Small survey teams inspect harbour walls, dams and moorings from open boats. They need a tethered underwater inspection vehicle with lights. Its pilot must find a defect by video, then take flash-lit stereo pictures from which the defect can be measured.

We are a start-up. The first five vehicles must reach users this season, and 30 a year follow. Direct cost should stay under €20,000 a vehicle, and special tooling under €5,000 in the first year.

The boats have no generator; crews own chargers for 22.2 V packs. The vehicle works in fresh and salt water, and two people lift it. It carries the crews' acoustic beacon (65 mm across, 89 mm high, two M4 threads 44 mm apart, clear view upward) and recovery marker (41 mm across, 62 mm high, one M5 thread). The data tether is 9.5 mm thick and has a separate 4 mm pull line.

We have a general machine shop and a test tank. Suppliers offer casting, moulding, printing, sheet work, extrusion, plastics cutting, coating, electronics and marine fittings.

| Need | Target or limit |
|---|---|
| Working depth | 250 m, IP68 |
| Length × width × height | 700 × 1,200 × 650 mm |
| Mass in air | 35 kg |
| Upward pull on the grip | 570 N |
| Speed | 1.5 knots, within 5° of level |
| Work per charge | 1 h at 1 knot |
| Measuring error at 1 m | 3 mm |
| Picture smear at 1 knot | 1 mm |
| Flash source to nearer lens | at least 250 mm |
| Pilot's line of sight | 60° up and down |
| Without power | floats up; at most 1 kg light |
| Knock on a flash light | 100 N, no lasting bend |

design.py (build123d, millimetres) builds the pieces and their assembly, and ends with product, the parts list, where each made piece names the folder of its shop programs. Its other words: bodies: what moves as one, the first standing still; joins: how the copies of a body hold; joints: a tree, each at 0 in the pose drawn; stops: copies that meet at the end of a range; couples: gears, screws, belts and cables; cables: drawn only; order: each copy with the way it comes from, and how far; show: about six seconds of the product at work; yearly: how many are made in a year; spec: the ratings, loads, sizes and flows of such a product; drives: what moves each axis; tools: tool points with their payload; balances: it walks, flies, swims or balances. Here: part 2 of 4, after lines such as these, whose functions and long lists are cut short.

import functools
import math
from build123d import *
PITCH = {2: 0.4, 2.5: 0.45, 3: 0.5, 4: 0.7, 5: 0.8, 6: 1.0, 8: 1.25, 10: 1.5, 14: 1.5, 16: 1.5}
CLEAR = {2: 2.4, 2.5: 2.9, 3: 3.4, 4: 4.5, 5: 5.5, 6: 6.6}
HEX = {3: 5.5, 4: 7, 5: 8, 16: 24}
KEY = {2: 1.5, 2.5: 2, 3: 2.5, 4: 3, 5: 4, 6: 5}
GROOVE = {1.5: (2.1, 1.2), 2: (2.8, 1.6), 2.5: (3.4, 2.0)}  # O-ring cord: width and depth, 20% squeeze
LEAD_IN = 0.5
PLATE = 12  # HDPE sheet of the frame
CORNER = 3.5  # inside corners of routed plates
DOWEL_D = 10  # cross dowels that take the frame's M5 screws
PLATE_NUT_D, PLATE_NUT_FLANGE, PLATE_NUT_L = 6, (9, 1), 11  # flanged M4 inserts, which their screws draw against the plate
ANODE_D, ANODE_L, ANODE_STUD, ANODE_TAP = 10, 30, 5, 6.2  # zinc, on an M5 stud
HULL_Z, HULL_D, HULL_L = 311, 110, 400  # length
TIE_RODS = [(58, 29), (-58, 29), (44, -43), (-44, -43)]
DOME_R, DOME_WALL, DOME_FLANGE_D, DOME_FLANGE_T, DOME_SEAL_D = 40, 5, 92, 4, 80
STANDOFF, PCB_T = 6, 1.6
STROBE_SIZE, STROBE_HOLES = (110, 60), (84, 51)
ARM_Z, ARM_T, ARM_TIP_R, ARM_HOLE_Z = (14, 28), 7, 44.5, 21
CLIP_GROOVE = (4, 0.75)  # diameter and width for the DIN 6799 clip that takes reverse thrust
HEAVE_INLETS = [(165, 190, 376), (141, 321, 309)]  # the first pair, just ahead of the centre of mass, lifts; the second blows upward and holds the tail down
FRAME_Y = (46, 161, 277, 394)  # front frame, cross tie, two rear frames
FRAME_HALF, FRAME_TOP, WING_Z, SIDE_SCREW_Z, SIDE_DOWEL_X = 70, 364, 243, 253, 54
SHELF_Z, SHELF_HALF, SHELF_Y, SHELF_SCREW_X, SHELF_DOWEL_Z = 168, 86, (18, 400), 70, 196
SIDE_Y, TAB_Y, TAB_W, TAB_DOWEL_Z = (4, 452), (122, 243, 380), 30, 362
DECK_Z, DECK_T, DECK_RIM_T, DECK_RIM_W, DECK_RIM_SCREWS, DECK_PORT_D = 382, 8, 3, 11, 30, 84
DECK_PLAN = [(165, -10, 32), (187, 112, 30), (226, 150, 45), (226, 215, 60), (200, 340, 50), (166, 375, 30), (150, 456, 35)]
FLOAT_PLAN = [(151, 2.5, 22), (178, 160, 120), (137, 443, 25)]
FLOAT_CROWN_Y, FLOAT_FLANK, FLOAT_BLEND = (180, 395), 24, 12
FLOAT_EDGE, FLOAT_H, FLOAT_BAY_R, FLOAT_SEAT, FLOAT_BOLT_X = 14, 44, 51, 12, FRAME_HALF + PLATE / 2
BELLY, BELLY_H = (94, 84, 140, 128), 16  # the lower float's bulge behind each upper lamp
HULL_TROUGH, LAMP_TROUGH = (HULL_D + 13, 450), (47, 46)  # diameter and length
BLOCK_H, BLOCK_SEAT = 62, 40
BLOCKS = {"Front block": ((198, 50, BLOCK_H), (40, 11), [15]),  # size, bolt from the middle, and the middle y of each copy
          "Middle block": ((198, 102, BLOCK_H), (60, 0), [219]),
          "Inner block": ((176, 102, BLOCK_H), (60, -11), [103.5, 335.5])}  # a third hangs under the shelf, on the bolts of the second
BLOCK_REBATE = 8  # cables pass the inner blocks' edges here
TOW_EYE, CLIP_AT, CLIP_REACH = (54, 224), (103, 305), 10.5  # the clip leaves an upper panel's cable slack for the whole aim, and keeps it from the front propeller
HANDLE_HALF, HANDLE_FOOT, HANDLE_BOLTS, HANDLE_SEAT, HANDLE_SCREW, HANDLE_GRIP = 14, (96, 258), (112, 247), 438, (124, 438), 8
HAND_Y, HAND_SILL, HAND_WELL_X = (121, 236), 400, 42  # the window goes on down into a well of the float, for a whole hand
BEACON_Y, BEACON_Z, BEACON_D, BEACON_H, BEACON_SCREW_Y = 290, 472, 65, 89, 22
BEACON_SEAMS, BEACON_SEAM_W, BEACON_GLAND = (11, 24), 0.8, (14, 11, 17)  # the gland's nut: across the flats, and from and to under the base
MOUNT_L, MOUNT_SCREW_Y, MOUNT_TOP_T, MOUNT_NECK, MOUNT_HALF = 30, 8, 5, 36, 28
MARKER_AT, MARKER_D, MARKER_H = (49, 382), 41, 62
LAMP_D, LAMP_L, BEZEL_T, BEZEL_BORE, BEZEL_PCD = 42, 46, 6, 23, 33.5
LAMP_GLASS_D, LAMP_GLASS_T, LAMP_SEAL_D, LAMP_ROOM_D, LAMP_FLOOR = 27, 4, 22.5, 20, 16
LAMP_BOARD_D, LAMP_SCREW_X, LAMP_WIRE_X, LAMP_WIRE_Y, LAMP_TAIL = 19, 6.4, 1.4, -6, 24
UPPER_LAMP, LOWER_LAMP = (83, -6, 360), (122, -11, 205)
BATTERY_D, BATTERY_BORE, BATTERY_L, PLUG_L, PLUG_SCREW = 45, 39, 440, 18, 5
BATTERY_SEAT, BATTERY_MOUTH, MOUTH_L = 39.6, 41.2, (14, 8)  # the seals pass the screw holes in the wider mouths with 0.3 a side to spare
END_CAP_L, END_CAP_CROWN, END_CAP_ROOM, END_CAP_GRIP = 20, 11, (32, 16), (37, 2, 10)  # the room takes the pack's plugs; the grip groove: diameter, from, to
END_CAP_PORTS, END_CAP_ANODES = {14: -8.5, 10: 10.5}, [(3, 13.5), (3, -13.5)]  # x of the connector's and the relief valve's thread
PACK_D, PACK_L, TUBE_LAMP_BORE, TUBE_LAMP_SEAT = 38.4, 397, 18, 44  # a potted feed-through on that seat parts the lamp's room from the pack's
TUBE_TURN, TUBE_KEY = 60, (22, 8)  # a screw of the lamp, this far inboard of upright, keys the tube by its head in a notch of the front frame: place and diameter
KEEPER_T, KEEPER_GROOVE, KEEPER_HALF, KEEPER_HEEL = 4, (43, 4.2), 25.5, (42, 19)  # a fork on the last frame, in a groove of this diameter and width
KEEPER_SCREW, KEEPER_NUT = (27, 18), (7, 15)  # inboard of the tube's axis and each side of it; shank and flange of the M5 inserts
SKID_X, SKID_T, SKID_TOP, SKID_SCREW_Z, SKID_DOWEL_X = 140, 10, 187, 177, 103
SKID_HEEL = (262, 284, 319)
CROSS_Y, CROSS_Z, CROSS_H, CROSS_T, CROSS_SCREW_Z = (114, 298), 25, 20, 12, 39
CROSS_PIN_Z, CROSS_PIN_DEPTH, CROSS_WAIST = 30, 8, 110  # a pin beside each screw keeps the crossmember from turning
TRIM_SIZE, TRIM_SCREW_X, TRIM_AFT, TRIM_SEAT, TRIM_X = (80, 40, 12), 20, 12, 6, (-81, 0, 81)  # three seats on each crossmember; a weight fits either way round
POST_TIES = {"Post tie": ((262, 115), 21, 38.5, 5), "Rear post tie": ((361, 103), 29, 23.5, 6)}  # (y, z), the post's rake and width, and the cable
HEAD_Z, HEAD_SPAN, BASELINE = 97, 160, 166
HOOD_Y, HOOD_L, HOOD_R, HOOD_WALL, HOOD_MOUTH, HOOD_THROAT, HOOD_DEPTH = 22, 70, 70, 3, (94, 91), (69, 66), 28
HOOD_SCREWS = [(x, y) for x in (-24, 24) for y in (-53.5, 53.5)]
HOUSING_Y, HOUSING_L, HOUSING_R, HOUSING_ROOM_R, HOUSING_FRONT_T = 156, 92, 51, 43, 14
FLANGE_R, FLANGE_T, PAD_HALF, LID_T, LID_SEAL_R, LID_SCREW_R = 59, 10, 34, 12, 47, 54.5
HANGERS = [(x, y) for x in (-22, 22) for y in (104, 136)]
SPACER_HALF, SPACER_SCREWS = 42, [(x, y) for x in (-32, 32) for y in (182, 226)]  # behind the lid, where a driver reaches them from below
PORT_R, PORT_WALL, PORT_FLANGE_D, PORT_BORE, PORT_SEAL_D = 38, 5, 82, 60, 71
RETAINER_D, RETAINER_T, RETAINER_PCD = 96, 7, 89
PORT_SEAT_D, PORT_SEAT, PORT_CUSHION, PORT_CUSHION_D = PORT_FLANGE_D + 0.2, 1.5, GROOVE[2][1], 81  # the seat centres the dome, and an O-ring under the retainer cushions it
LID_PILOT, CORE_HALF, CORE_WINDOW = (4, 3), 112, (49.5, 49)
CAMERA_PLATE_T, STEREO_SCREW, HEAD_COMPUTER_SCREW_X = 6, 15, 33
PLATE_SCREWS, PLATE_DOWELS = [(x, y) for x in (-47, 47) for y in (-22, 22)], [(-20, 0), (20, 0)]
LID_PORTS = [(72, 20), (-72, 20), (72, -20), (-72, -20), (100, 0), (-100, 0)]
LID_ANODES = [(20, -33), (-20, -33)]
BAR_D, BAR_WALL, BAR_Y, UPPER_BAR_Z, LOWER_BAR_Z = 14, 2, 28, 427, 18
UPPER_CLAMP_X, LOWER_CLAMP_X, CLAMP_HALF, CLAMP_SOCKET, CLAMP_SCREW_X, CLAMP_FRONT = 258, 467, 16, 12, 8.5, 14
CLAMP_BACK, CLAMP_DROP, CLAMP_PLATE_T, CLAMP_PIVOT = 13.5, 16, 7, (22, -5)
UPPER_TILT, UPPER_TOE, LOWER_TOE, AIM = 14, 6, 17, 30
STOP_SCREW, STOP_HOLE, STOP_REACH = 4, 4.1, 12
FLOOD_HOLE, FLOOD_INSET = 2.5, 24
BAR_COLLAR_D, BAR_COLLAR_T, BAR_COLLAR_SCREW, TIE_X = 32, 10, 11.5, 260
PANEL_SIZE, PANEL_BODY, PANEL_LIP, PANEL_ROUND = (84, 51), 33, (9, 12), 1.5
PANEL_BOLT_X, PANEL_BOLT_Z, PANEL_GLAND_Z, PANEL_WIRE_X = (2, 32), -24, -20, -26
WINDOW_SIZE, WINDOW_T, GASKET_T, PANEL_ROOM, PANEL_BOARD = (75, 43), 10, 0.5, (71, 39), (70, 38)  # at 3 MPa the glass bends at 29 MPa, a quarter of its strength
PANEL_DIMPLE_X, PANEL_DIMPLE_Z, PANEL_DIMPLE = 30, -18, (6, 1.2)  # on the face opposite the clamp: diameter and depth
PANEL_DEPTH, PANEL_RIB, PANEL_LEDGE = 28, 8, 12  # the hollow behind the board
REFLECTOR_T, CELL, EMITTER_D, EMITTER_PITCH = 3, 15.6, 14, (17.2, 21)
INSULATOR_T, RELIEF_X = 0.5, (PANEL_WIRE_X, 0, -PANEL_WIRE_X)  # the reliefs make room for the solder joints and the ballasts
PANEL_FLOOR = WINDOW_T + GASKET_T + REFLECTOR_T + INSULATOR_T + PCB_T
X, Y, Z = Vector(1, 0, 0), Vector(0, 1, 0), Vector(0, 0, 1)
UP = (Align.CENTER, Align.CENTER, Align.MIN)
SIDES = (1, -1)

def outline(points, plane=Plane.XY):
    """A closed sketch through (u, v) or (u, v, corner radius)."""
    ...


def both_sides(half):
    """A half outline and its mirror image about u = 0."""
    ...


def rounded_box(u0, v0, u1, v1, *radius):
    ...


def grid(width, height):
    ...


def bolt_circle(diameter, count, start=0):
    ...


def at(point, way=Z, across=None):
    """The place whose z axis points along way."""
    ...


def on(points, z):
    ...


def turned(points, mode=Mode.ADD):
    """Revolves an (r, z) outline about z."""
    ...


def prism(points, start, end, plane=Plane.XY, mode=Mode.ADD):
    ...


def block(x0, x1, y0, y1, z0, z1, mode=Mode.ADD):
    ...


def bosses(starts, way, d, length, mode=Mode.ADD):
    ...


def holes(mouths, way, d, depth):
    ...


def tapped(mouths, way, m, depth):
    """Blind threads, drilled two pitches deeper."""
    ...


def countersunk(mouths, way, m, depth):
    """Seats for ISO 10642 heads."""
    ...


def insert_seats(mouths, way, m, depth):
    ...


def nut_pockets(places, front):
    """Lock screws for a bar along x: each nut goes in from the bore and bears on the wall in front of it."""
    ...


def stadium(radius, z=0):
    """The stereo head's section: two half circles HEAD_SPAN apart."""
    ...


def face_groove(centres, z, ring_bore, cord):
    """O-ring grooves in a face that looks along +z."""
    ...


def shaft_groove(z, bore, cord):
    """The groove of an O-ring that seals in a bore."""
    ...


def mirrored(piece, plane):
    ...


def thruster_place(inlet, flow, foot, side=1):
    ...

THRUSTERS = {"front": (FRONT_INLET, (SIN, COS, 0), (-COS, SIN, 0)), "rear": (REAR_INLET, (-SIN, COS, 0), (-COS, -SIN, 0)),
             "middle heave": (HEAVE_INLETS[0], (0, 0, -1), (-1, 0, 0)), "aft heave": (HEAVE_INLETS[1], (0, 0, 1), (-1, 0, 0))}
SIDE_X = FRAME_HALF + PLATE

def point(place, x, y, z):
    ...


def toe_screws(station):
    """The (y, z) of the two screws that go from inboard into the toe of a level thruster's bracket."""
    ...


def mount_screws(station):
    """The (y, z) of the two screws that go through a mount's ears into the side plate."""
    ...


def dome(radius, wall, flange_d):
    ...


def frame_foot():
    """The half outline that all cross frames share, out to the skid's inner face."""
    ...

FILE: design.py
def frame_fixings():
    """Cross dowels and edge holes for the shelf's and the skid's screws."""
    for side in SIDES:
        holes([(side * SKID_DOWEL_X, SKID_SCREW_Z, 0), (side * SHELF_SCREW_X, SHELF_DOWEL_Z, 0)], Z, DOWEL_D, PLATE)
        holes([(side * SKID_X, SKID_SCREW_Z, PLATE / 2)], -side * X, CLEAR[5], SKID_X - SKID_DOWEL_X + 9)
        holes([(side * SHELF_SCREW_X, SHELF_Z + PLATE, PLATE / 2)], Y, CLEAR[5], SHELF_DOWEL_Z - SHELF_Z - PLATE + 9)


def cross_frame(lamp_ears):
    tube_x, _, tube_z = LOWER_LAMP
    lamp_x, _, lamp_z = UPPER_LAMP
    ears = [(FRAME_HALF, lamp_z - 17, CORNER), (lamp_x + 17, lamp_z - 17, 16), (lamp_x + 17, lamp_z + 17, 16), (64, lamp_z + 17, 6), (54, FRAME_TOP, 6)]
    with BuildPart() as frame:
        with BuildSketch() as plate:
            add(outline(both_sides([*frame_foot(), (SKID_X, SKID_TOP + 8), (tube_x, tube_z + 18), (SIDE_X + 6, WING_Z, 8), (FRAME_HALF, WING_Z, CORNER),
                                    *(ears if lamp_ears else [(FRAME_HALF, FRAME_TOP, 4)])])))
            with Locations((0, HULL_Z)):
                Circle(HULL_D / 2 + 4.5)
            with Locations((tube_x, tube_z), (-tube_x, tube_z)):
                Circle(BATTERY_D / 2 + 3)
            fillet([v for v in plate.vertices() if abs(math.hypot(abs(v.X) - tube_x, v.Y - tube_z) - BATTERY_D / 2 - 3) < 0.01 and abs(v.Y - tube_z) > 1], CORNER)
            add(outline(rounded_box(-32, 200, 32, HULL_Z - 20, 8)), mode=Mode.SUBTRACT)  # cable way
        extrude(amount=PLATE)
        holes([(0, HULL_Z, 0)], Z, HULL_D + 0.4, PLATE)
        holes([(x, HULL_Z + y, 0) for x, y in TIE_RODS], Z, CLEAR[5], PLATE)
        frame_fixings()
        for side in SIDES:
            holes([(side * tube_x, tube_z, 0)], Z, BATTERY_D + 0.4, PLATE)
            holes([(side * SIDE_DOWEL_X, SIDE_SCREW_Z, 0)], Z, DOWEL_D, PLATE)
            holes([(side * FRAME_HALF, SIDE_SCREW_Z, PLATE / 2)], -side * X, CLEAR[5], FRAME_HALF - SIDE_DOWEL_X + 9)
            if lamp_ears:
                holes([(side * lamp_x, lamp_z, 0)], Z, 16.5, PLATE)
                holes([Vector(side * tube_x, tube_z) + Y.rotate(Axis.Z, side * TUBE_TURN) * TUBE_KEY[0]], Z, TUBE_KEY[1], PLATE)
    return frame.part


def make_front_frame():
    return cross_frame(lamp_ears=True)


KEEPER_HOLES = {side: [(side * (LOWER_LAMP[0] - KEEPER_SCREW[0]), LOWER_LAMP[2] + up * KEEPER_SCREW[1]) for up in SIDES] for side in SIDES}


def make_rear_frame():
    plate = cross_frame(lamp_ears=False)
    with BuildPart() as frame:
        add(plate)
        countersunk([(*TOW_EYE, PLATE)], -Z, 6, PLATE)
        holes(on(KEEPER_HOLES[1] + KEEPER_HOLES[-1], 0), Z, KEEPER_NUT[0], PLATE)
    return frame.part


def make_cross_tie():
    with BuildPart() as tie:
        prism(both_sides([*frame_foot(), (SKID_X, SKID_SCREW_Z + 4.8), (108, SKID_SCREW_Z + 4.8, 8), (92, 196, 8), (84, SHELF_Z + PLATE + BLOCK_H, 6)]), 0, PLATE)
        frame_fixings()
    return tie.part


SHELF_SCREWS = [(side * SHELF_SCREW_X, y) for y in FRAME_Y for side in SIDES]
BLOCK_BOLTS = [(side * x, middle + y) for _, (x, y), middles in BLOCKS.values() for middle in middles for side in SIDES]


def make_shelf():
    with BuildPart() as shelf:
        prism(rounded_box(-SHELF_HALF, SHELF_Y[0], SHELF_HALF, SHELF_Y[1] + 4, 5), 0, PLATE)
        prism(rounded_box(-44, 295, 44, 376, 12), 0, PLATE, mode=Mode.SUBTRACT)  # lightening
        countersunk(on(SHELF_SCREWS + BLOCK_BOLTS[:-2], 0), Z, 5, PLATE)
        holes(on(BLOCK_BOLTS[-2:], 0), Z, CLEAR[5], PLATE)
        holes(on(SPACER_SCREWS, 0), Z, PLATE_NUT_D, PLATE)
    return shelf.part


def make_side_plate():
    """Carries four thrusters: x runs aft and y up."""
    y0, y1 = SIDE_Y
    tabs = [p for y in reversed(TAB_Y) for p in ((y + TAB_W / 2, FRAME_TOP, CORNER), (y + TAB_W / 2, DECK_Z, 1), (y - TAB_W / 2, DECK_Z, 1), (y - TAB_W / 2, FRAME_TOP, CORNER))]
    low = UPPER_LAMP[2] - 22
    with BuildPart() as plate:
        prism([(y0, WING_Z + CORNER, 4), (y1, WING_Z + CORNER, 20), (y1, FRAME_TOP, 20), *tabs[:-1], (TAB_Y[0] - TAB_W / 2, low, 6), (y0, low, 4)], 0, PLATE)
        for start, end in ((122, 164), (196, 244), (292, 338)):  # water ways
            prism(rounded_box(start, 272, end, 322, 10), 0, PLATE, mode=Mode.SUBTRACT)
        holes([(y, SIDE_SCREW_Z, 0) for y in (FRAME_Y[0], *FRAME_Y[2:])], Z, CLEAR[5], PLATE)
        holes([(y, TAB_DOWEL_Z, 0) for y in TAB_Y], Z, DOWEL_D, PLATE)
        holes([(y, DECK_Z, PLATE / 2) for y in TAB_Y], -Y, CLEAR[5], DECK_Z - TAB_DOWEL_Z + 11)
        holes([(*p, 0) for station in THRUSTERS for p in mount_screws(station)], Z, PLATE_NUT_D, PLATE)
        holes([(*p, 0) for station in THRUSTERS for p in toe_screws(station)], Z, CLEAR[4], PLATE)
        holes([(CLIP_AT[0] + CLIP_REACH, CLIP_AT[1], 0)], Z, 3.4, PLATE)  # the cable clip's screw
        holes([(56, HULL_Z, 0), (409, HULL_Z, 0)], Z, 16, PLATE)  # cables of the level thrusters
        for station in ("middle heave", "aft heave"):  # cables of the heave thrusters
            _, y, z = point(thruster_place(*THRUSTERS[station]), 0, 0, ARM_HOLE_Z)
            prism(rounded_box(y - CORNER - 0.1, z - 14, y + CORNER + 0.1, z + 4, CORNER), 0, PLATE, mode=Mode.SUBTRACT)
    return plate.part


FLOAT_BOLTS = [(side * FLOAT_BOLT_X, y) for y in TAB_Y for side in SIDES]
HANDLE_HOLES = [(side * HANDLE_HALF / 2, y) for y in HANDLE_BOLTS for side in SIDES]
HEAVE_JETS = [(side * x, y) for x, y, _ in HEAVE_INLETS for side in SIDES]
MOUNT_HOLES = [(0, BEACON_Y + side * MOUNT_SCREW_Y) for side in SIDES]


def inset(plan, width):
    with BuildSketch() as sketch:
        add(outline(both_sides(plan)))
        offset(amount=-width)
    return sketch.sketch


@functools.cache
def rim_screws():
    """Evenly spaced along the middle of the deck's rim, the first on the centre line in front."""
    line = inset(DECK_PLAN, DECK_RIM_W / 2).face().outer_wire()
    start = line.param_at_point((0, DECK_PLAN[0][1] + DECK_RIM_W / 2, 0))
    spots = [line.position_at((start + k / DECK_RIM_SCREWS) % 1) for k in range(DECK_RIM_SCREWS)]
    return [(round(p.X, 1), round(p.Y, 1)) for p in spots]


def make_deck():
    screws = rim_screws()
    with BuildPart() as deck:
        prism(both_sides(DECK_PLAN), 0, DECK_T)
        holes(on(HEAVE_JETS, 0), Z, DECK_PORT_D, DECK_T)
        holes(on(screws, 0), Z, CLEAR[3], DECK_T)
        holes(on(FLOAT_BOLTS + HANDLE_HOLES, 0), Z, CLEAR[5], DECK_T)
        countersunk(on([*MOUNT_HOLES, MARKER_AT], 0), Z, 5, DECK_T)
    return deck.part


def make_deck_rim():
    screws, opening = rim_screws(), inset(DECK_PLAN, DECK_RIM_W)
    with BuildPart() as rim:
        prism(both_sides(DECK_PLAN), 0, DECK_RIM_T)
        extrude(opening, DECK_RIM_T, dir=Z, mode=Mode.SUBTRACT)
        holes(on(screws, 0), Z, 3, DECK_RIM_T)
    return rim.part


def thruster_bays(z0, z1):
    """A bay in each flank of a float for each heave thruster."""
    holes(on(HEAVE_JETS, z0), Z, 2 * FLOAT_BAY_R, z1 - z0)


def float_core():
    """The wedge of flat facets that lies one blend radius under the upper float's skin."""
    r = FLOAT_BLEND
    (x0, y0, _), (x1, y1, _), (x2, y2, _) = [(x - r, y + r * k, 0) for (x, y, _), k in zip(FLOAT_PLAN, (1, 0, -1))]
    edge, crown = FLOAT_EDGE - r, FLOAT_H - r
    facets = [((0, y0, edge), (1, y0, edge), (0, FLOAT_CROWN_Y[0], crown)), ((1, y2, edge), (0, y2, edge), (0, FLOAT_CROWN_Y[1], crown))]
    for side in SIDES:
        facets.append(((side * x0, y0, edge), (side * x1, y1, edge), (side * (x1 - FLOAT_FLANK), y1, crown))[::side])
        facets.append(((side * x1, y1, edge), (side * x2, y2, edge), (side * (x1 - FLOAT_FLANK), y1, crown))[::side])
    with BuildPart() as core:
        prism(both_sides([(x0 - 7, y0), (x0 + 1.5, y0 + 8), (x1, y1), (x2 + 1.5, y2 - 10), (x2 - 8, y2)]), -r, crown)
        for a, b, c in ([Vector(p) for p in facet] for facet in facets):
            split(bisect_by=Plane(origin=a, z_dir=(b - a).cross(c - a)), keep=Keep.BOTTOM)
    return core.part


def make_upper_float():
    """z = 0 is the deck."""
    core = float_core()
    with BuildPart() as top:
        add(core)
        offset(amount=FLOAT_BLEND, kind=Kind.ARC)
        split(bisect_by=Plane.XY, keep=Keep.TOP)
        thruster_bays(0, FLOAT_H)
        prism(rounded_box(-HANDLE_HALF - 1, HANDLE_FOOT[0] - 4, HANDLE_HALF + 1, BEACON_Y + MOUNT_L / 2 + 4, 5.5), 0, FLOAT_H, mode=Mode.SUBTRACT)
        prism(rounded_box(-HAND_WELL_X, HAND_Y[0], HAND_WELL_X, HAND_Y[1], 12), FLOAT_SEAT, FLOAT_H, mode=Mode.SUBTRACT)
        prism(rounded_box(-MOUNT_HALF - 2, BEACON_Y - MOUNT_L / 2 - 4, MOUNT_HALF + 2, BEACON_Y + MOUNT_L / 2 + 4, 5.5), MOUNT_NECK - 1, FLOAT_H, mode=Mode.SUBTRACT)
        holes([(*MARKER_AT, 0)], Z, MARKER_D - 7, FLOAT_H)
        holes(on(FLOAT_BOLTS, 0), Z, 10.5, FLOAT_H)
        holes(on(FLOAT_BOLTS, FLOAT_SEAT), Z, 17, FLOAT_H)
    return top.part


def belly_plan(side):
    x0, y0, x1, y1 = BELLY
    return rounded_box(side * x0, y0, side * x1, y1, FLOAT_BLEND + 6)


def make_lower_float():
    """Lies between the deck and the frames, in the vehicle's coordinates."""
    lamp_x, _, lamp_z = UPPER_LAMP
    front = FRAME_Y[0] - PLATE / 2
    with BuildPart() as bottom:
        prism(both_sides(FLOAT_PLAN), FRAME_TOP, DECK_Z)
        fillet(bottom.edges().group_by(Axis.Z)[0], FLOAT_BLEND)
        for side in SIDES:
            prism(belly_plan(side), FRAME_TOP - BELLY_H, FRAME_TOP)
        fillet(bottom.edges().group_by(Axis.Z)[0], FLOAT_BLEND)
        thruster_bays(FRAME_TOP, DECK_Z)
        holes([(0, 0, HULL_Z)], Y, *HULL_TROUGH)
        for side in SIDES:
            holes([(side * lamp_x, 0, lamp_z)], Y, *LAMP_TROUGH)
            pocket = [(lamp_x + 16, -10), (lamp_x + 16, front - 7, 5), (lamp_x + 28, front - 7, 5), (lamp_x + 28, front + 19, 5), (lamp_x + 16, front + 19, 5), (lamp_x + 16, 82, 8),
                      (lamp_x - 16, 82, 8), (lamp_x - 16, front + 19, 5), (50, front + 19, 5.5), (50, front - 7, 5.5), (lamp_x - 16, front - 7, 5), (lamp_x - 16, -10)]
            prism([(side * p[0], *p[1:]) for p in pocket], FRAME_TOP, DECK_Z, mode=Mode.SUBTRACT)
        for x, y in FLOAT_BOLTS:
            prism(rounded_box(x - 6.5, y - TAB_W / 2 - 8, x + 6.5, y + TAB_W / 2 + 8, 5.5), FRAME_TOP, DECK_Z, mode=Mode.SUBTRACT)
        for y in HANDLE_BOLTS:
            prism(rounded_box(-16, y - 8, 16, y + 8, 5.5), FRAME_TOP, DECK_Z, mode=Mode.SUBTRACT)
    return bottom.part


def buoyancy_block(piece, wells=()):
    """wells: room for the inserts in the shelf under it."""
    (width, length, height), (x, y), middles = BLOCKS[piece]
    with BuildPart() as foam:
        prism(rounded_box(-width / 2, -length / 2, width / 2, length / 2, 3), 0, height)
        holes([(side * x, y, 0) for side in SIDES], Z, 10.5, height)
        holes([(side * x, y, BLOCK_SEAT) for side in SIDES], Z, 17, height)
        for u, v in wells:
            holes([(u, v - middles[0], 0)], Z, 11, height)
    return foam.part


def make_front_block():
    return buoyancy_block("Front block")


def make_middle_block():
    return buoyancy_block("Middle block", SPACER_SCREWS)


def make_inner_block():
    foam, (width, length, height) = buoyancy_block("Inner block"), BLOCKS["Inner block"][0]
    with BuildPart() as inner:
        add(foam)
        for side in SIDES:
            block(side * (width / 2 - BLOCK_REBATE), side * width, -length, length, height - BLOCK_REBATE, height, Mode.SUBTRACT)
    return inner.part


# ---------------------------------------------------------------- handle, beacon and marker
DECK_TOP = DECK_Z + DECK_T


def handle_half():
    """The port half, in the vehicle's coordinates; its nose holds the upper bar."""
    y0, y1 = HANDLE_FOOT
    nose, x = BAR_Y - CLAMP_FRONT, HANDLE_HALF / 2
    with BuildPart() as handle:
        prism([(nose, UPPER_BAR_Z - 15, 12), (nose, UPPER_BAR_Z + 13, 12), (88, 446, 60), (140, 462, 90), (205, 467, 100), (y1, 465, 22), (y1, DECK_TOP),
               (y0, DECK_TOP), (y0, 424, 3)], 0, HANDLE_HALF, Plane.YZ)
        prism([(HAND_Y[0], HAND_SILL, 6), (HAND_Y[0], 422, 6), (132, 429, 6), (136, 446, 14), (184, 455, 60), (HAND_Y[1], 453, 12), (HAND_Y[1], HAND_SILL, 6)],
              0, HANDLE_HALF, Plane.YZ, Mode.SUBTRACT)
        fillet([e for e in handle.edges().group_by(Axis.X)[-1] if e.center().Z > DECK_TOP + 1], 2.5)
        chamfer([e for e in handle.edges().group_by(Axis.X)[0] if e.center().Z > DECK_TOP + 1], LEAD_IN)
        holes([(0, BAR_Y, UPPER_BAR_Z)], X, BAR_D + 0.3, HANDLE_HALF)
        nut_pockets([(x, BAR_Y, UPPER_BAR_Z)], CLAMP_FRONT)
        holes([(x, y, DECK_TOP) for y in HANDLE_BOLTS], Z, CLEAR[5], 60)
        holes([(x, y, HANDLE_SEAT) for y in HANDLE_BOLTS], Z, 9.2, 40)
        holes([(0, *HANDLE_SCREW)], X, CLEAR[4], HANDLE_HALF)
    return handle.part


def make_handle():
    half = handle_half()
    with BuildPart() as handle:
        add(half)
        holes([(HANDLE_GRIP, *HANDLE_SCREW)], X, 9, HANDLE_HALF)
    return handle.part


def make_left_handle():
    half = mirror(handle_half(), Plane.YZ)
    with BuildPart() as handle:
        add(half)
        with BuildSketch(Plane.YZ.offset(-HANDLE_GRIP)):  # holds the nut
            with Locations(HANDLE_SCREW):
                RegularPolygon(HEX[4] / 2 + 0.15, 6, major_radius=False)
        extrude(amount=-HANDLE_HALF, mode=Mode.SUBTRACT)
    return handle.part


def make_beacon_mount():
    """z = 0 is the deck."""
    top = BEACON_Z - DECK_TOP
    with BuildPart() as mount:
        prism(both_sides([(HANDLE_HALF, 0), (HANDLE_HALF, MOUNT_NECK), (MOUNT_HALF, MOUNT_NECK + 3, 3), (MOUNT_HALF - 1, 62, 40), (20, top - MOUNT_TOP_T)]), -MOUNT_L / 2, MOUNT_L / 2, Plane.XZ)
        bosses([(0, 0, top - MOUNT_TOP_T)], Z, BEACON_D - 7, MOUNT_TOP_T)
        prism(rounded_box(-15, MOUNT_NECK + 6, 15, top - MOUNT_TOP_T - 2, 7), -MOUNT_L, MOUNT_L, Plane.XZ, Mode.SUBTRACT)
        holes([(0, 0, top)], -Z, 18, 12)
        holes([(0, side * BEACON_SCREW_Y, top) for side in SIDES], -Z, CLEAR[4], MOUNT_TOP_T)
        insert_seats([(0, side * MOUNT_SCREW_Y, 0) for side in SIDES], Z, 5, 14)
    return mount.part


def make_beacon():
    r, (flats, neck, tip) = BEACON_D / 2, BEACON_GLAND
    with BuildPart() as beacon:
        turned([(0, -neck), (6, -neck), (6, 0), (r, 0, 1), (r, 37, 1), (r - 2, 38), (r - 2, 40), (r, 41), (r, 43), (r - 2, 44), (r - 2, 46), (r, 47, 1), (r, 66, 2),
                (r - 2.5, 69), (r - 3.5, BEACON_H, 4), (0, BEACON_H)])
        hexagon(flats, -tip, -neck)
        for z in BEACON_SEAMS:
            turned(rounded_box(r - BEACON_SEAM_W / 2, z, BEACON_D, z + BEACON_SEAM_W), Mode.SUBTRACT)
        holes([(0, side * BEACON_SCREW_Y, 0) for side in SIDES], Z, 4, 9)
    return beacon.part


def make_marker():
    r = MARKER_D / 2
    with BuildPart() as marker:
        turned([(0, 0), (r - 4, 0), (r - 4, MARKER_H - 16), (r, MARKER_H - 16), (r, MARKER_H, 2), (0, MARKER_H)])
        holes(on(bolt_circle(MARKER_D + 3, 12), MARKER_H), -Z, 5, 16)
        holes([(0, 0, 0)], Z, 5, 14)
    return marker.part


# ---------------------------------------------------------------- lamps and batteries: z runs aft from the lamp's face
BEZEL_SCREWS = bolt_circle(BEZEL_PCD, 6)
LAMP_SCREWS = [(side * LAMP_SCREW_X, 0) for side in SIDES]
LAMP_SEAT = BEZEL_T + LAMP_GLASS_T
TUBE_SCREW = FRAME_Y[0] - LOWER_LAMP[1]
KEEPER_Y = FRAME_Y[-1] + PLATE / 2
KEEPER_SEAT = KEEPER_Y - LOWER_LAMP[1] - LAMP_L  # along the tube


def make_bezel():
    with BuildPart() as bezel:
        turned([(BEZEL_BORE / 2 + 2, 0), (LAMP_D / 2 - 0.8, 0), (LAMP_D / 2, 0.8), (LAMP_D / 2, BEZEL_T), (BEZEL_BORE / 2, BEZEL_T), (BEZEL_BORE / 2, 3)])
        holes(on(BEZEL_SCREWS, 0), Z, CLEAR[2.5], BEZEL_T)
        holes(on(BEZEL_SCREWS, 0), Z, 5, 2.5)
    return bezel.part


def lamp_body(outside, seat):
    """A lamp's housing with its window seat, seal groove and wire way; its M8 penetrator bears at z = seat."""
    end, width, depth = outside[-1][1], *GROOVE[1.5]
    with BuildPart() as body:
        turned([(0, LAMP_FLOOR), (LAMP_ROOM_D / 2, LAMP_FLOOR), (LAMP_ROOM_D / 2, LAMP_SEAT), (LAMP_GLASS_D / 2 + 0.5, LAMP_SEAT), (LAMP_GLASS_D / 2 + 0.5, BEZEL_T),
                (LAMP_D / 2, BEZEL_T), *outside, (0, end)])
        middle = (LAMP_SEAL_D + 1.5) / 2
        turned([(middle + a * width / 2, LAMP_SEAT + b * depth) for a, b in ((-1, 0), (1, 0), (1, 1), (-1, 1))], Mode.SUBTRACT)
        tapped(on(BEZEL_SCREWS, BEZEL_T), Z, 2.5, 5.5)
        tapped(on(LAMP_SCREWS, LAMP_FLOOR), Z, 2, 5.2)
        holes([(0, LAMP_WIRE_Y + 1, LAMP_FLOOR)], Z, 6.6, 16)
        holes([(0, 0, seat)], -Z, 8 - PITCH[8], seat - LAMP_FLOOR - 8)
        holes([(0, 0, seat)], -Z, 8, 9)
    return body.part


def make_lamp_body():
    """The upper lamps: tapered in steps, with an M16 x 1.5 tail."""
    r, end = LAMP_D / 2, LAMP_L + LAMP_TAIL
    steps = [p for k in range(4) for p in ((r - 1.5 * k, 22 + 6 * k - 1.5), (r - 1.5 * (k + 1), 22 + 6 * k))]
    return lamp_body([*steps, (r - 6, LAMP_L), (8, LAMP_L), (8, end - 1.2), (6.8, end)], end)

def tube_plug(mouth, length):
    """The (r, depth) outline of a plug in a battery tube."""
    wide, r = BATTERY_MOUTH / 2 - 0.1, BATTERY_SEAT / 2 - 0.05
    return [(BATTERY_D / 2, 0), (wide, 0), (wide, mouth - 0.5), (r, mouth), (r, length - 1), (r - 0.6, length)]


def make_tube_lamp_body():
    """The lower lamps, which plug the battery tubes."""
    plug = [(r, LAMP_L + depth) for r, depth in tube_plug(MOUTH_L[0], LAMP_TAIL)]
    housing = lamp_body([(LAMP_D / 2, LAMP_L - 12), (BATTERY_D / 2, LAMP_L - 8), *plug], TUBE_LAMP_SEAT)
    with BuildPart() as body:
        add(housing)
        shaft_groove(LAMP_L + LAMP_TAIL - 5, BATTERY_SEAT, 2.5)
        holes([(0, 0, TUBE_LAMP_SEAT)], Z, TUBE_LAMP_BORE, LAMP_L + LAMP_TAIL)
        tapped([(0, -plug[1][0], TUBE_SCREW)], Y, 4, 7.2)
        tapped([(0, plug[1][0], TUBE_SCREW)], -Y, 3, 6.8)
    return body.part


def make_lamp_board():
    with BuildPart() as board:
        Cylinder(LAMP_BOARD_D / 2, PCB_T, align=UP)
        holes(on(LAMP_SCREWS, 0), Z, 2.2, PCB_T)
    return board.part


def make_disc(diameter, thickness):
    with BuildPart() as disc:
        Cylinder(diameter / 2, thickness, align=UP)
    return disc.part


def make_battery_tube():
    front, rear = ([(BATTERY_D / 2, 0), (BATTERY_MOUTH / 2 + 0.4, 0), (BATTERY_MOUTH / 2, 1.2), (BATTERY_MOUTH / 2, mouth), (BATTERY_SEAT / 2, mouth + 2.2),
                    (BATTERY_SEAT / 2, plug), (BATTERY_BORE / 2, plug + 1)]
                   for mouth, plug in zip(MOUTH_L, (LAMP_TAIL, PLUG_L)))
    with BuildPart() as tube:
        turned([*front, *[(r, BATTERY_L - depth) for r, depth in reversed(rear)]])
        holes([(0, -BATTERY_D / 2, TUBE_SCREW - LAMP_L)], Y, CLEAR[4], 6)
        countersunk([(0, BATTERY_D / 2, TUBE_SCREW - LAMP_L)], -Y, 3, 6)
        turned(rounded_box(KEEPER_GROOVE[0] / 2, KEEPER_SEAT, BATTERY_D, KEEPER_SEAT + KEEPER_GROOVE[1]), Mode.SUBTRACT)
        for side in SIDES:
            countersunk([(0, side * BATTERY_D / 2, BATTERY_L - PLUG_SCREW)], -side * Y, 3, 6)
    return tube.part


def make_tube_keeper():
    """A fork that holds a battery tube lengthwise, both ways; x runs outboard from the tube's axis."""
    (heel, heel_half), (x, y) = KEEPER_HEEL, KEEPER_SCREW
    half = [(0, KEEPER_HALF, 1), (1 - x, KEEPER_HALF, 6), (-heel, heel_half, 4)]
    with BuildPart() as keeper:
        prism([*half, *[(u, -v, radius) for u, v, radius in reversed(half)]], 0, KEEPER_T)
        holes([(0, 0, 0)], Z, KEEPER_GROOVE[0] + 0.2, KEEPER_T)
        holes([(-x, side * y, 0) for side in SIDES], Z, CLEAR[5], KEEPER_T)
    return keeper.part


def make_end_cap():
    """Carries the connector through which the pack feeds and is charged, and a relief valve that is also the test port."""
    plug = [(r, -depth) for r, depth in tube_plug(MOUTH_L[1], PLUG_L)]
    grip_d, z0, z1 = END_CAP_GRIP
    with BuildPart() as cap:
        turned([(0, END_CAP_L), (0, -PLUG_L), *reversed(plug), (BATTERY_D / 2, z0), (grip_d / 2, z0), (grip_d / 2, z1), (BATTERY_D / 2, z1), (BATTERY_D / 2, END_CAP_L, 4)])
        with BuildSketch(Plane.XY.offset(-PLUG_L)):
            SlotOverall(*END_CAP_ROOM)
        extrude(amount=PLUG_L + END_CAP_L - END_CAP_CROWN, mode=Mode.SUBTRACT)
        for m, x in END_CAP_PORTS.items():
            holes([(x, 0, END_CAP_L)], -Z, m, END_CAP_CROWN)
        tapped(on(END_CAP_ANODES, END_CAP_L), -Z, 5, ANODE_TAP)
        shaft_groove(5 - PLUG_L, BATTERY_SEAT, 2.5)
        for side in SIDES:
            tapped([(0, side * plug[1][0], -PLUG_SCREW)], -side * Y, 3, 8.8)
    return cap.part


# ---------------------------------------------------------------- skid
def make_skid_side():
    """x runs aft and y up."""
    toe = LOWER_BAR_Z
    with BuildPart() as side:
        prism([(BAR_Y - toe + 1, 0, 14), (BAR_Y + toe, 0, 14), (58, 20, 12), (SKID_HEEL[0], 21, 30), (SKID_HEEL[1], 0, 12), (SKID_HEEL[2], 0, 8), (419, SKID_TOP, 4),
               (24, SKID_TOP, 3), (24, 160, 3), (107, 160, 6), (107, 54, 6), (BAR_Y - toe + 1, 54, 6)], 0, SKID_T)
        prism([(144, 54, 5), (220, 54, 5), (258, 159, 5), (144, 159, 5)], 0, SKID_T, mode=Mode.SUBTRACT)
        prism([(257, 54, 5), (320, 54, 5), (380, 159, 5), (301, 159, 5)], 0, SKID_T, mode=Mode.SUBTRACT)
        holes([(BAR_Y, toe, 0)], Z, BAR_D + 0.2, SKID_T)
        holes([(BAR_Y, toe + BAR_COLLAR_SCREW, 0)], Z, CLEAR[3], SKID_T)
        holes([*[(y, SKID_SCREW_Z, 0) for y in FRAME_Y], *[(y, CROSS_SCREW_Z, 0) for y in CROSS_Y]], Z, CLEAR[5], SKID_T)
        holes([(y, CROSS_PIN_Z, 0) for y in CROSS_Y], Z, 4, SKID_T)
    return side.part


def make_crossmember():
    """y is the height; the stereo head rests on the front one and slides out over it, and both take trim weights."""
    top, seat = CROSS_Z + CROSS_H, HEAD_Z - FLANGE_R
    with BuildPart() as bar:
        prism(both_sides([(SKID_X, CROSS_Z), (SKID_X, top), (CROSS_WAIST + 10, top), (CROSS_WAIST, seat, 6)]), 0, CROSS_T)
        for side in SIDES:
            tapped([(side * SKID_X, CROSS_SCREW_Z, CROSS_T / 2)], -side * X, 5, 12)
            holes([(side * SKID_X, CROSS_PIN_Z, CROSS_T / 2)], -side * X, 4, CROSS_PIN_DEPTH + 1)
            holes([(x + side * TRIM_SCREW_X, CROSS_Z, CROSS_T / 2) for x in TRIM_X], Y, 5, CROSS_H)
    return bar.part


def make_trim_weight():
    length, width, height = TRIM_SIZE
    with BuildPart() as weight:
        prism(rounded_box(-length / 2, TRIM_AFT - width / 2, length / 2, TRIM_AFT + width / 2, 4), 0, height)
        holes([(side * TRIM_SCREW_X, 0, 0) for side in SIDES], Z, CLEAR[5], height)
        holes([(side * TRIM_SCREW_X, 0, 0) for side in SIDES], Z, 10, TRIM_SEAT)
    return weight.part


# ---------------------------------------------------------------- stereo head: z points forward, y up
EYES = [(side * BASELINE / 2, 0) for side in SIDES]
RETAINER_SCREWS = bolt_circle(RETAINER_PCD, 6)
LID_SCREWS = [(side * x, y) for side in SIDES for x, y in
              [(22, LID_SCREW_R), (22, -LID_SCREW_R), *[(HEAD_SPAN / 2 + u, v) for u, v in bolt_circle(2 * LID_SCREW_R, 6, 30) if u > -1]]]
STEREO_SCREWS = [(x + side * STEREO_SCREW, side * STEREO_SCREW) for x, _ in EYES for side in SIDES]
ROOM_DEPTH, HOOD_REACH = HOUSING_L - HOUSING_FRONT_T, HOUSING_Y - HOUSING_L - HOOD_Y


def make_stereo_housing():
    with BuildPart() as housing:
        extrude(stadium(HOUSING_R), HOUSING_L)
        extrude(stadium(FLANGE_R), FLANGE_T)
        for side in SIDES:
            pad = [(PAD_HALF + 22, HOUSING_R - 2), (PAD_HALF + 22, HOUSING_R), (PAD_HALF + 8, HOUSING_R, 12), (PAD_HALF, FLANGE_R, 4)]
            prism([(p[0], side * p[1], *p[2:]) for p in both_sides(pad)], 0, HOUSING_L)
        extrude(stadium(HOUSING_ROOM_R), ROOM_DEPTH, mode=Mode.SUBTRACT)
        holes(on(EYES, HOUSING_L), -Z, PORT_BORE, HOUSING_FRONT_T)
        holes(on(EYES, HOUSING_L), -Z, PORT_SEAT_D, PORT_SEAT)
        face_groove(EYES, HOUSING_L - PORT_SEAT, PORT_SEAL_D, 2.5)
        tapped([(x + u, v, HOUSING_L) for x, _ in EYES for u, v in RETAINER_SCREWS], -Z, 3, 7)
        tapped(on(HOOD_SCREWS, HOUSING_L), -Z, 4, 10)
        tapped(on([p for p in LID_SCREWS if abs(p[0]) < PAD_HALF], 0), Z, 4, 10)
        holes(on([p for p in LID_SCREWS if abs(p[0]) > PAD_HALF], 0), Z, 4, FLANGE_T)
        tapped(on(PLATE_SCREWS, ROOM_DEPTH), Z, 4, 7.5)
        holes(on(PLATE_DOWELS, ROOM_DEPTH), Z, 3, 6)
        tapped([(x, FLANGE_R, HOUSING_Y - y) for x, y in HANGERS], -Y, 6, 9.5)
    return housing.part


def make_stereo_lid():
    width, depth = GROOVE[2.5]
    with BuildPart() as lid:
        extrude(stadium(FLANGE_R), -LID_T)
        extrude(stadium(LID_SEAL_R + width / 2), -depth, mode=Mode.SUBTRACT)
        extrude(stadium(LID_SEAL_R - width / 2), -depth)
        extrude(stadium(HOUSING_ROOM_R - 0.1), LID_PILOT[1])  # locates the lid, and props the housing's walls against the water
        extrude(stadium(HOUSING_ROOM_R - LID_PILOT[0]), LID_PILOT[1], mode=Mode.SUBTRACT)
        chamfer(lid.edges().group_by(Axis.Z)[-1], LEAD_IN)
        holes(on(LID_SCREWS, 0), -Z, CLEAR[4], LID_T)
        holes(on(LID_PORTS, 0), -Z, 10, LID_T)  # M10 x 1.5 penetrator ports
        tapped(on(grid(*STROBE_HOLES), 0), -Z, 3, 7)
        tapped(on(LID_ANODES, -LID_T), Z, 5, ANODE_TAP)
    return lid.part


def make_lid_seal():
    with BuildPart() as seal:
        with BuildSketch(Plane.YZ):
            with Locations((LID_SEAL_R, 0)):
                Circle(1.25)
        sweep(path=stadium(LID_SEAL_R).face().outer_wire())
    return seal.part


def make_stereo_dome():
    return dome(PORT_R, PORT_WALL, PORT_FLANGE_D)


def make_retainer():
    glass, recess, cushion = DOME_FLANGE_T - PORT_SEAT, PORT_FLANGE_D / 2 + 0.5, PORT_CUSHION_D / 2
    with BuildPart() as ring:
        turned([(recess, 0), (RETAINER_D / 2, 0), (RETAINER_D / 2, RETAINER_T), (PORT_R + 0.5, RETAINER_T), (PORT_R + 0.5, glass + PORT_CUSHION), (cushion, glass + PORT_CUSHION),
                (cushion, glass + 0.5), (recess, glass + 0.5)])
        holes(on(RETAINER_SCREWS, 0), Z, CLEAR[3], RETAINER_T)
    return ring.part


def make_camera_plate():
    with BuildPart() as plate:
        extrude(stadium(32), -CAMERA_PLATE_T)
        holes(on(EYES, 0), -Z, 34, CAMERA_PLATE_T)
        holes(on(PLATE_SCREWS, 0), -Z, CLEAR[4], CAMERA_PLATE_T)
        holes(on(STEREO_SCREWS, 0), -Z, CLEAR[3], CAMERA_PLATE_T)
        holes(on(PLATE_DOWELS, 0), -Z, 3.02, CAMERA_PLATE_T)
        holes([(side * HEAD_COMPUTER_SCREW_X, 0, 0) for side in SIDES], -Z, 3, CAMERA_PLATE_T)
    return plate.part


def make_stereo_camera():
    with BuildPart() as camera:
        prism(rounded_box(-20, -20, 20, 20, 3), -32, 0)
        turned([(0, 0), (14, 0), (14, 8), (16, 8), (16, 22), (16.5, 23), (16.5, 32), (14, 32), (11, 29), (0, 30)])
        holes([(side * STEREO_SCREW, side * STEREO_SCREW, 0) for side in SIDES], -Z, 3, 6)
    return camera.part


def make_head_computer():
    with BuildPart() as computer:
        prism(rounded_box(-38, -28, 38, 28, 3), -3, 0)
        block(-28, 28, -28, 28, -26, -3)
        holes([(side * HEAD_COMPUTER_SCREW_X, 0, 0) for side in SIDES], -Z, CLEAR[3], 3)
    return computer.part


def make_head_spacer():
    """Stays on the head, and is screwed to the shelf from below."""
    with BuildPart() as spacer:
        prism(rounded_box(-SPACER_HALF, HANGERS[0][1] - 10, SPACER_HALF, SPACER_SCREWS[1][1] + 10, 5), 0, PLATE)
        countersunk(on(HANGERS, PLATE), -Z, 6, PLATE)
        holes(on(SPACER_SCREWS, 0), Z, CLEAR[4], PLATE)
    return spacer.part


def make_front_guard():
    """A shell with a flared window round each dome; z = 0 is its face."""
    window = lambda x, size, z, more: outline(rounded_box(x - size[0] / 2 - more, -size[1] / 2 - more, x + size[0] / 2 + more, size[1] / 2 + more, 2 + more), Plane.XY.offset(z))
    with BuildPart() as guard:
        extrude(stadium(HOOD_R), -HOOD_L)
        fillet(guard.edges().group_by(Axis.Z)[-1], 1.5)
        extrude(stadium(HOOD_R - HOOD_WALL, -HOOD_WALL), -HOOD_L, mode=Mode.SUBTRACT)
        bosses(on(HOOD_SCREWS, -1), -Z, 11, HOOD_REACH - 1)
        for x, _ in EYES:
            loft([window(x, HOOD_MOUTH, -2, 1.5), window(x, HOOD_THROAT, -HOOD_DEPTH - 2, HOOD_WALL)])
            loft([window(x, HOOD_MOUTH, 0, 0), window(x, HOOD_THROAT, -HOOD_DEPTH, 0)], mode=Mode.SUBTRACT)
            with Locations((x, 0, -HOOD_REACH)):
                Sphere(PORT_R + 1, mode=Mode.SUBTRACT)
        holes(on(HOOD_SCREWS, 0), -Z, CLEAR[4], HOOD_REACH)
        holes(on(HOOD_SCREWS, 0), -Z, 7.8, 4)
        holes([(0, y, 0) for _, y in HOOD_SCREWS[:2]], -Z, 3, HOOD_WALL)  # vent and drain
    return guard.part


def make_guard_core():
    """Buoyancy foam that fills the front guard round its windows."""
    half_x, half_y = CORE_WINDOW
    with BuildPart() as core:
        with BuildSketch():
            add(stadium(HOOD_R - HOOD_WALL - 0.5))
            Rectangle(2 * CORE_HALF, 2 * HOOD_R, mode=Mode.INTERSECT)
            for side in SIDES:
                add(outline(rounded_box(side * (BASELINE / 2 - half_x), -half_y, side * HEAD_SPAN, half_y, 4.2)), mode=Mode.SUBTRACT)
        extrude(amount=HOOD_WALL - HOOD_REACH)
        holes(on(HOOD_SCREWS, 0), -Z, 12, HOOD_REACH)
        holes([(0, y, 0) for _, y in HOOD_SCREWS[:2]], -Z, 6, HOOD_REACH)  # vent and drain
    return core.part


def make_guard_collar():
    """Buoyancy foam between the front guard and the housing."""
    with BuildPart() as collar:
        extrude(stadium(HOOD_R - HOOD_WALL - 0.5), HOOD_REACH + 1 - HOOD_L)
        extrude(stadium(HOUSING_R + 0.5), -HOOD_L, mode=Mode.SUBTRACT)
        prism(rounded_box(-PAD_HALF - 12, -FLANGE_R - 0.5, PAD_HALF + 12, FLANGE_R + 0.5, 4.2), -HOOD_L, 0, mode=Mode.SUBTRACT)
    return collar.part


# ---------------------------------------------------------------- light bars and panels
EMITTERS = [((k - 1.5) * EMITTER_PITCH[0], side * EMITTER_PITCH[1] / 2) for side in SIDES for k in range(4)]
REFLECTOR_SCREWS = [(side * EMITTER_PITCH[0], 0) for side in SIDES]


def centred(size, radius, more=0):
    return rounded_box(-size[0] / 2 - more, -size[1] / 2 - more, size[0] / 2 + more, size[1] / 2 + more, radius)


def light_bar(clamp_x):
    with BuildPart() as bar:
        half = clamp_x + CLAMP_SOCKET
        turned([(BAR_D / 2 - BAR_WALL, -half), (BAR_D / 2, -half), (BAR_D / 2, half), (BAR_D / 2 - BAR_WALL, half)])
        holes([(BAR_D / 2, 0, side * clamp_x) for side in SIDES], -X, STOP_HOLE, BAR_D)
        holes([(BAR_D / 2, 0, side * (clamp_x - FLOOD_INSET)) for side in SIDES], -X, FLOOD_HOLE, BAR_D / 2)  # they flood the bar from aft
    return bar.part


def make_upper_bar():
    return light_bar(UPPER_CLAMP_X)


def make_lower_bar():
    return light_bar(LOWER_CLAMP_X)


def make_bar_collar():
    r = BAR_COLLAR_D / 2
    with BuildPart() as collar:
        turned([(BAR_D / 2 + 0.05, 0), (r, 0), (r, BAR_COLLAR_T - 1), (r - 1, BAR_COLLAR_T), (BAR_D / 2 + 0.05, BAR_COLLAR_T)])
        holes([(0, BAR_COLLAR_SCREW, 0)], Z, 3, BAR_COLLAR_T)
        holes([(0, -r, BAR_COLLAR_T / 2)], Y, 4, r)
    return collar.part


def make_panel_clamp():
    """x runs outward along the bar and y aft; the panel hangs below."""
    x, y = CLAMP_PIVOT
    span = PANEL_BOLT_X[1] - PANEL_BOLT_X[0]
    with BuildPart() as clamp:
        prism([(-CLAMP_FRONT, -CLAMP_DROP), (CLAMP_BACK, -CLAMP_DROP), (CLAMP_BACK, 12.5, 10), (-CLAMP_FRONT, 12.5, 8)], -CLAMP_HALF, CLAMP_HALF, Plane.YZ)
        fillet([e for side in (0, -1) for e in clamp.edges().group_by(Axis.X)[side] if e.center().Z > 1 - CLAMP_DROP], 3)
        prism([(-CLAMP_HALF + 3, -CLAMP_FRONT + 1), (x, -23, 20), (x + span + 9, -23, 9), (x + span + 9, 6, 12), (-CLAMP_HALF + 3, 10)], -CLAMP_DROP, CLAMP_PLATE_T - CLAMP_DROP)
        holes([(CLAMP_SOCKET, 0, 0)], -X, BAR_D + 0.3, 2 * CLAMP_HALF)
        holes([(CLAMP_HALF, 0, 0)], -X, 4, CLAMP_HALF)  # drains the socket
        ends, width = [Y.rotate(Axis.X, side * (AIM - 1)) for side in SIDES], CLEAR[STOP_SCREW]  # the stop screw's slot, blind in front
        revolve(outline(rounded_box(-width / 2, -STOP_REACH, width / 2, 0), Plane.XY.rotated((1 - AIM, 0, 0))), Axis.X, 2 * (AIM - 1), mode=Mode.SUBTRACT)
        prism([(0, 0), *[(20 * way.Y, 20 * way.Z) for way in ends]], -width / 2, width / 2, Plane.YZ, Mode.SUBTRACT)
        for way in ends:
            holes([-STOP_REACH * way], way, width, 3 * STOP_REACH)
        nut_pockets([(side * CLAMP_SCREW_X, 0, 0) for side in SIDES], CLAMP_FRONT)
        holes([(x, y, -CLAMP_DROP)], Z, CLEAR[4], CLAMP_PLATE_T)
        with BuildSketch(Plane.XY.offset(-CLAMP_DROP)):  # sets the toe-in
            with BuildLine():
                path = CenterArc((x, y), span, -LOWER_TOE, LOWER_TOE - UPPER_TOE)
            SlotArc(path, CLEAR[4])
        extrude(amount=CLAMP_PLATE_T, dir=Z, mode=Mode.SUBTRACT)
    return clamp.part


def make_left_panel_clamp():
    return mirrored(make_panel_clamp(), Plane.YZ)


def make_panel_housing():
    """z = 0 is the face; the cable enters at -x, the clamp sits at +y, and a lip guards the back."""
    (width, height), rib = PANEL_SIZE, EMITTER_PITCH[0]
    with BuildPart() as housing:
        prism(centred(PANEL_SIZE, 4), -PANEL_BODY - PANEL_LIP[1], 0)
        fillet(housing.edges().group_by(Axis.Z)[-1], PANEL_ROUND)
        block(-width, width, PANEL_LIP[0] - height / 2, height, -PANEL_BODY - PANEL_LIP[1], -PANEL_BODY, Mode.SUBTRACT)
        prism(centred(WINDOW_SIZE, 3.5, 1), -WINDOW_T - GASKET_T, 0, mode=Mode.SUBTRACT)
        prism(centred(PANEL_ROOM, 3.2), -PANEL_FLOOR, 0, mode=Mode.SUBTRACT)
        tapped(on(REFLECTOR_SCREWS, -PANEL_FLOOR), -Z, 3, 7)
        for x0, x1 in ((-PANEL_ROOM[0] / 2, -rib - PANEL_RIB / 2), (PANEL_RIB / 2 - rib, rib - PANEL_RIB / 2), (rib + PANEL_RIB / 2, PANEL_ROOM[0] / 2)):
            prism(rounded_box(x0, -PANEL_ROOM[1] / 2, x1, PANEL_LEDGE, 4.2), -PANEL_DEPTH, 0, mode=Mode.SUBTRACT)
        holes([(-width / 2, 0, PANEL_GLAND_Z)], X, 8, 8.5)
        tapped([(x, height / 2, PANEL_BOLT_Z) for x in PANEL_BOLT_X], -Y, 4, 9)
        holes([(side * PANEL_DIMPLE_X, -height / 2, PANEL_DIMPLE_Z) for side in SIDES], Y, *PANEL_DIMPLE)
    return housing.part


def make_left_panel_housing():
    return mirrored(make_panel_housing(), Plane.XZ)


def make_panel_board():
    with BuildPart() as board:
        prism(centred(PANEL_BOARD, 3), 0, PCB_T)
        holes(on(REFLECTOR_SCREWS, 0), Z, 3.2, PCB_T)
    return board.part


def make_reflector():
    with BuildPart() as reflector:
        with BuildSketch():
            add(outline(centred((PANEL_ROOM[0] - 0.4, PANEL_ROOM[1] - 0.4), 3)))
            with Locations(*EMITTERS):
                RectangleRounded(CELL, CELL, 5, mode=Mode.SUBTRACT)
        extrude(amount=REFLECTOR_T)
        countersunk(on(REFLECTOR_SCREWS, REFLECTOR_T), -Z, 3, REFLECTOR_T)
        for x in RELIEF_X:
            prism(rounded_box(x - 5, -2.1, x + 5, 2.1, 1.6), 0, 1.8, mode=Mode.SUBTRACT)
    return reflector.part


def make_panel_insulator():
    """Keeps the metal reflector off the board's tracks, and stands proud of its webs round each emitter."""
    with BuildPart() as insulator:
        prism(centred(PANEL_ROOM, 3, -0.2), 0, INSULATOR_T)
        holes(on(EMITTERS, 0), Z, EMITTER_D + 0.6, INSULATOR_T)
        holes(on(REFLECTOR_SCREWS, 0), Z, 3.2, INSULATOR_T)
        for x in RELIEF_X:
            prism(rounded_box(x - 4.5, -2, x + 4.5, 2, 1), 0, INSULATOR_T, mode=Mode.SUBTRACT)
    return insulator.part


def make_panel_gasket():
    """Keeps the glass off the metal; at depth it bears 21 MPa."""
    with BuildPart() as gasket:
        prism(centred(WINDOW_SIZE, 3.3, 0.8), 0, GASKET_T)
        prism(centred(PANEL_ROOM, 3.2), 0, GASKET_T, mode=Mode.SUBTRACT)
    return gasket.part


def make_panel_window():
    with BuildPart() as window:
        prism(centred(WINDOW_SIZE, 2.5), 0, WINDOW_T)
    return window.part


def make_cable_tie(cable=5):
    """Closed round the lower bar, at the origin, and the cable on top of it."""
    r, top = BAR_D / 2, BAR_D / 2 + cable / 2
    loop = lambda more: [(-r - more, -r - more, r + more - 0.01), (r + more, -r - more, r + more - 0.01), (r + more, 2.5, r + more), (cable / 2 + more, top + cable / 2 + more, 2),
                         (-cable / 2 - more, top + cable / 2 + more, 2), (-r - more, 2.5, r + more)]
    with BuildPart() as tie:
        prism(loop(1), -1.8, 1.8)
        block(-2.5, 2.5, top + cable / 2, top + cable / 2 + 6, -3, 3)
        prism(loop(0), -4, 4, mode=Mode.SUBTRACT)
    return tie.part


def post_tie(piece):
    """Closed round a post of the skid, which runs along z, and the cable on its -x side."""
    _, _, width, cable = POST_TIES[piece]
    loop = lambda more: [(SKID_T / 2 + more, width / 2 + more), (-SKID_T / 2 - more, width / 2 + more), (-SKID_T / 2 - cable - more, cable / 2 + more), (-SKID_T / 2 - cable - more, -cable / 2 - more),
                         (-SKID_T / 2 - more, -width / 2 - more), (SKID_T / 2 + more, -width / 2 - more)]
    with BuildPart() as tie:
        prism([(*p, 1) for p in loop(1)], -1.8, 1.8)
        block(-SKID_T / 2 - cable - 6, -SKID_T / 2 - cable, -2.5, 2.5, -3, 3)
        prism(loop(0), -4, 4, mode=Mode.SUBTRACT)
    return tie.part


def make_post_tie():
    return post_tie("Post tie")


def make_rear_post_tie():
    return post_tie("Rear post tie")


def post_place(tie, side):
    spot, rake, _, _ = POST_TIES[tie]
    return at((side * (SKID_X + SKID_T / 2), *spot), Z.rotate(Axis.X, -rake), side * X)


def make_cable_clip():
    """A P-clip; the cable runs along y, and the screw stands at +x."""
    with BuildPart() as clip:
        bosses([(0, -5, 3.7)], Y, 7.4, 10)
        prism([(0, -5), (CLIP_REACH + 5, -5, 4), (CLIP_REACH + 5, 5, 4), (0, 5)], 0, 2.4)
        holes([(0, -5, 3.7)], Y, 5, 10)
        holes([(CLIP_REACH, 0, 0)], Z, 4.4, 2.4)
    return clip.part


# ---------------------------------------------------------------- standard parts
def hexagon(across, z0, z1, mode=Mode.ADD):
    with BuildSketch(Plane.XY.offset(z0)) as sketch:
        RegularPolygon(across / 2, 6, major_radius=False)
    extrude(sketch.sketch, z1 - z0, mode=mode)


def make_screw(m, length, head, key):
    """head: the (r, z) outline from the shank round to the top."""
    top = head[-1][1]
    with BuildPart() as screw:
        turned([(0, -length), (0.38 * m, -length), (m / 2, 0.12 * m - length), *head, (0, top)])
        hexagon(key, top - 0.4 * m, top, Mode.SUBTRACT)
    return screw.part


def make_cap_screw(m, length):
    r = {2: 3.8, 2.5: 4.5, 3: 5.5, 4: 7, 5: 8.5, 6: 10}[m] / 2
    return make_screw(m, length, [(m / 2, 0), (r, 0), (r, 0.9 * m), (r - 0.1 * m, m)], KEY[m])


def make_button_screw(m, length):
    return make_screw(m, length, [(m / 2, 0), (0.95 * m, 0), (0.95 * m, 0.08 * m), (0.75 * m, 0.36 * m, m), (0.42 * m, 0.55 * m)], 0.625 * m)


def make_flat_screw(m, length):
    return make_screw(m, length, [(m / 2, -0.62 * m), (1.12 * m, 0)], 0.625 * m)


def make_set_screw(m, length):
    return make_screw(m, length, [(m / 2, 0)], m / 2)


def make_tapping_screw(d, length):
    with BuildPart() as screw:
        turned([(0, -length), (0.1 * d, -length), (d / 2, 0.8 * d - length), (d / 2, 0), (0.95 * d, 0), (0.95 * d, 0.45 * d), (0.63 * d, 0.83 * d), (0, 0.83 * d)])
    return screw.part


def make_hex_bolt(m, length):
    with BuildPart() as bolt:
        hexagon(HEX[m], 0, 0.7 * m)
        bosses([(0, 0, 0)], -Z, m, length)
    return bolt.part


def make_nut(m, height, crown=None):
    with BuildPart() as nut:
        hexagon(HEX[m], 0, height)
        if crown:
            turned(crown)
        holes([(0, 0, 0)], Z, m, height if crown is None else 6.2)
    return nut.part


def make_lock_nut():
    return make_nut(5, 4.7, [(0, 4.7), (3.75, 4.7), (3.2, 6.2), (0, 6.2)])


def make_dome_nut():
    return make_nut(5, 4, [(0, 4), (3.8, 4), (3.8, 10, 3.7), (0, 10)])


def make_eye_nut():
    """DIN 582 M6."""
    with BuildPart() as nut:
        with Locations(at((0, 0, 18.1), Y)):
            Torus(14, 4)
        turned([(0, 0), (10, 0), (10, 3), (8, 8.5), (0, 8.5)])
        holes([(0, 0, 0)], Z, 6, 12)
    return nut.part


def make_e_clip():
    with BuildPart() as clip:
        turned(rounded_box(CLIP_GROOVE[0] / 2, 0, 4.5, 0.7))
        block(0, 5, -1.65, 1.65, 0, 0.7, Mode.SUBTRACT)
    return clip.part


def make_insert(m, length):
    with BuildPart() as insert:
        turned([(m / 2, 0), (m / 2, -length), (m / 2 + 0.5, -length), (m / 2 + 0.5, 0)])
    return insert.part


def make_plate_nut(m, d, flange_d):
    """Its flange stands on z = 0, and its knurled shank points down."""
    flange_t = PLATE_NUT_FLANGE[1]
    with BuildPart() as nut:
        turned([(m / 2, flange_t), (flange_d / 2, flange_t), (flange_d / 2, 0), (d / 2, 0), (d / 2, 0.5 - PLATE_NUT_L), (d / 2 - 0.3, -PLATE_NUT_L), (m / 2, -PLATE_NUT_L)])
    return nut.part


def make_rod(d, z0, z1):
    with BuildPart() as rod:
        turned([(0, z0), (0.4 * d, z0), (d / 2, z0 + 0.1 * d), (d / 2, z1 - 0.1 * d), (0.4 * d, z1), (0, z1)])
    return rod.part


def make_cross_dowel(m):
    """Its thread runs along x."""
    with BuildPart() as dowel:
        Cylinder(DOWEL_D / 2 - 0.05, PLATE)
        holes([(-DOWEL_D, 0, 0)], X, m, 2 * DOWEL_D)
        block(-DOWEL_D, DOWEL_D, -0.6, 0.6, PLATE / 2 - 1.5, PLATE, Mode.SUBTRACT)
    return dowel.part


def make_standoff():
    with BuildPart() as standoff:
        hexagon(HEX[3], 0, STANDOFF)
        bosses([(0, 0, 0)], -Z, 3, 6)
        holes([(0, 0, STANDOFF)], -Z, 3, 5.2)
    return standoff.part


def make_bush(bore, outside, length, flange, thick):
    with BuildPart() as bush:
        turned([(bore / 2, thick), (flange / 2, thick), (flange / 2, 0), (outside / 2, 0), (outside / 2, thick - length + 0.5), (outside / 2 - 0.3, thick - length), (bore / 2, thick - length)])
    return bush.part


def make_o_ring(bore, cord):
    with BuildPart() as ring:
        Torus((bore + cord) / 2, cord / 2)
    return ring.part
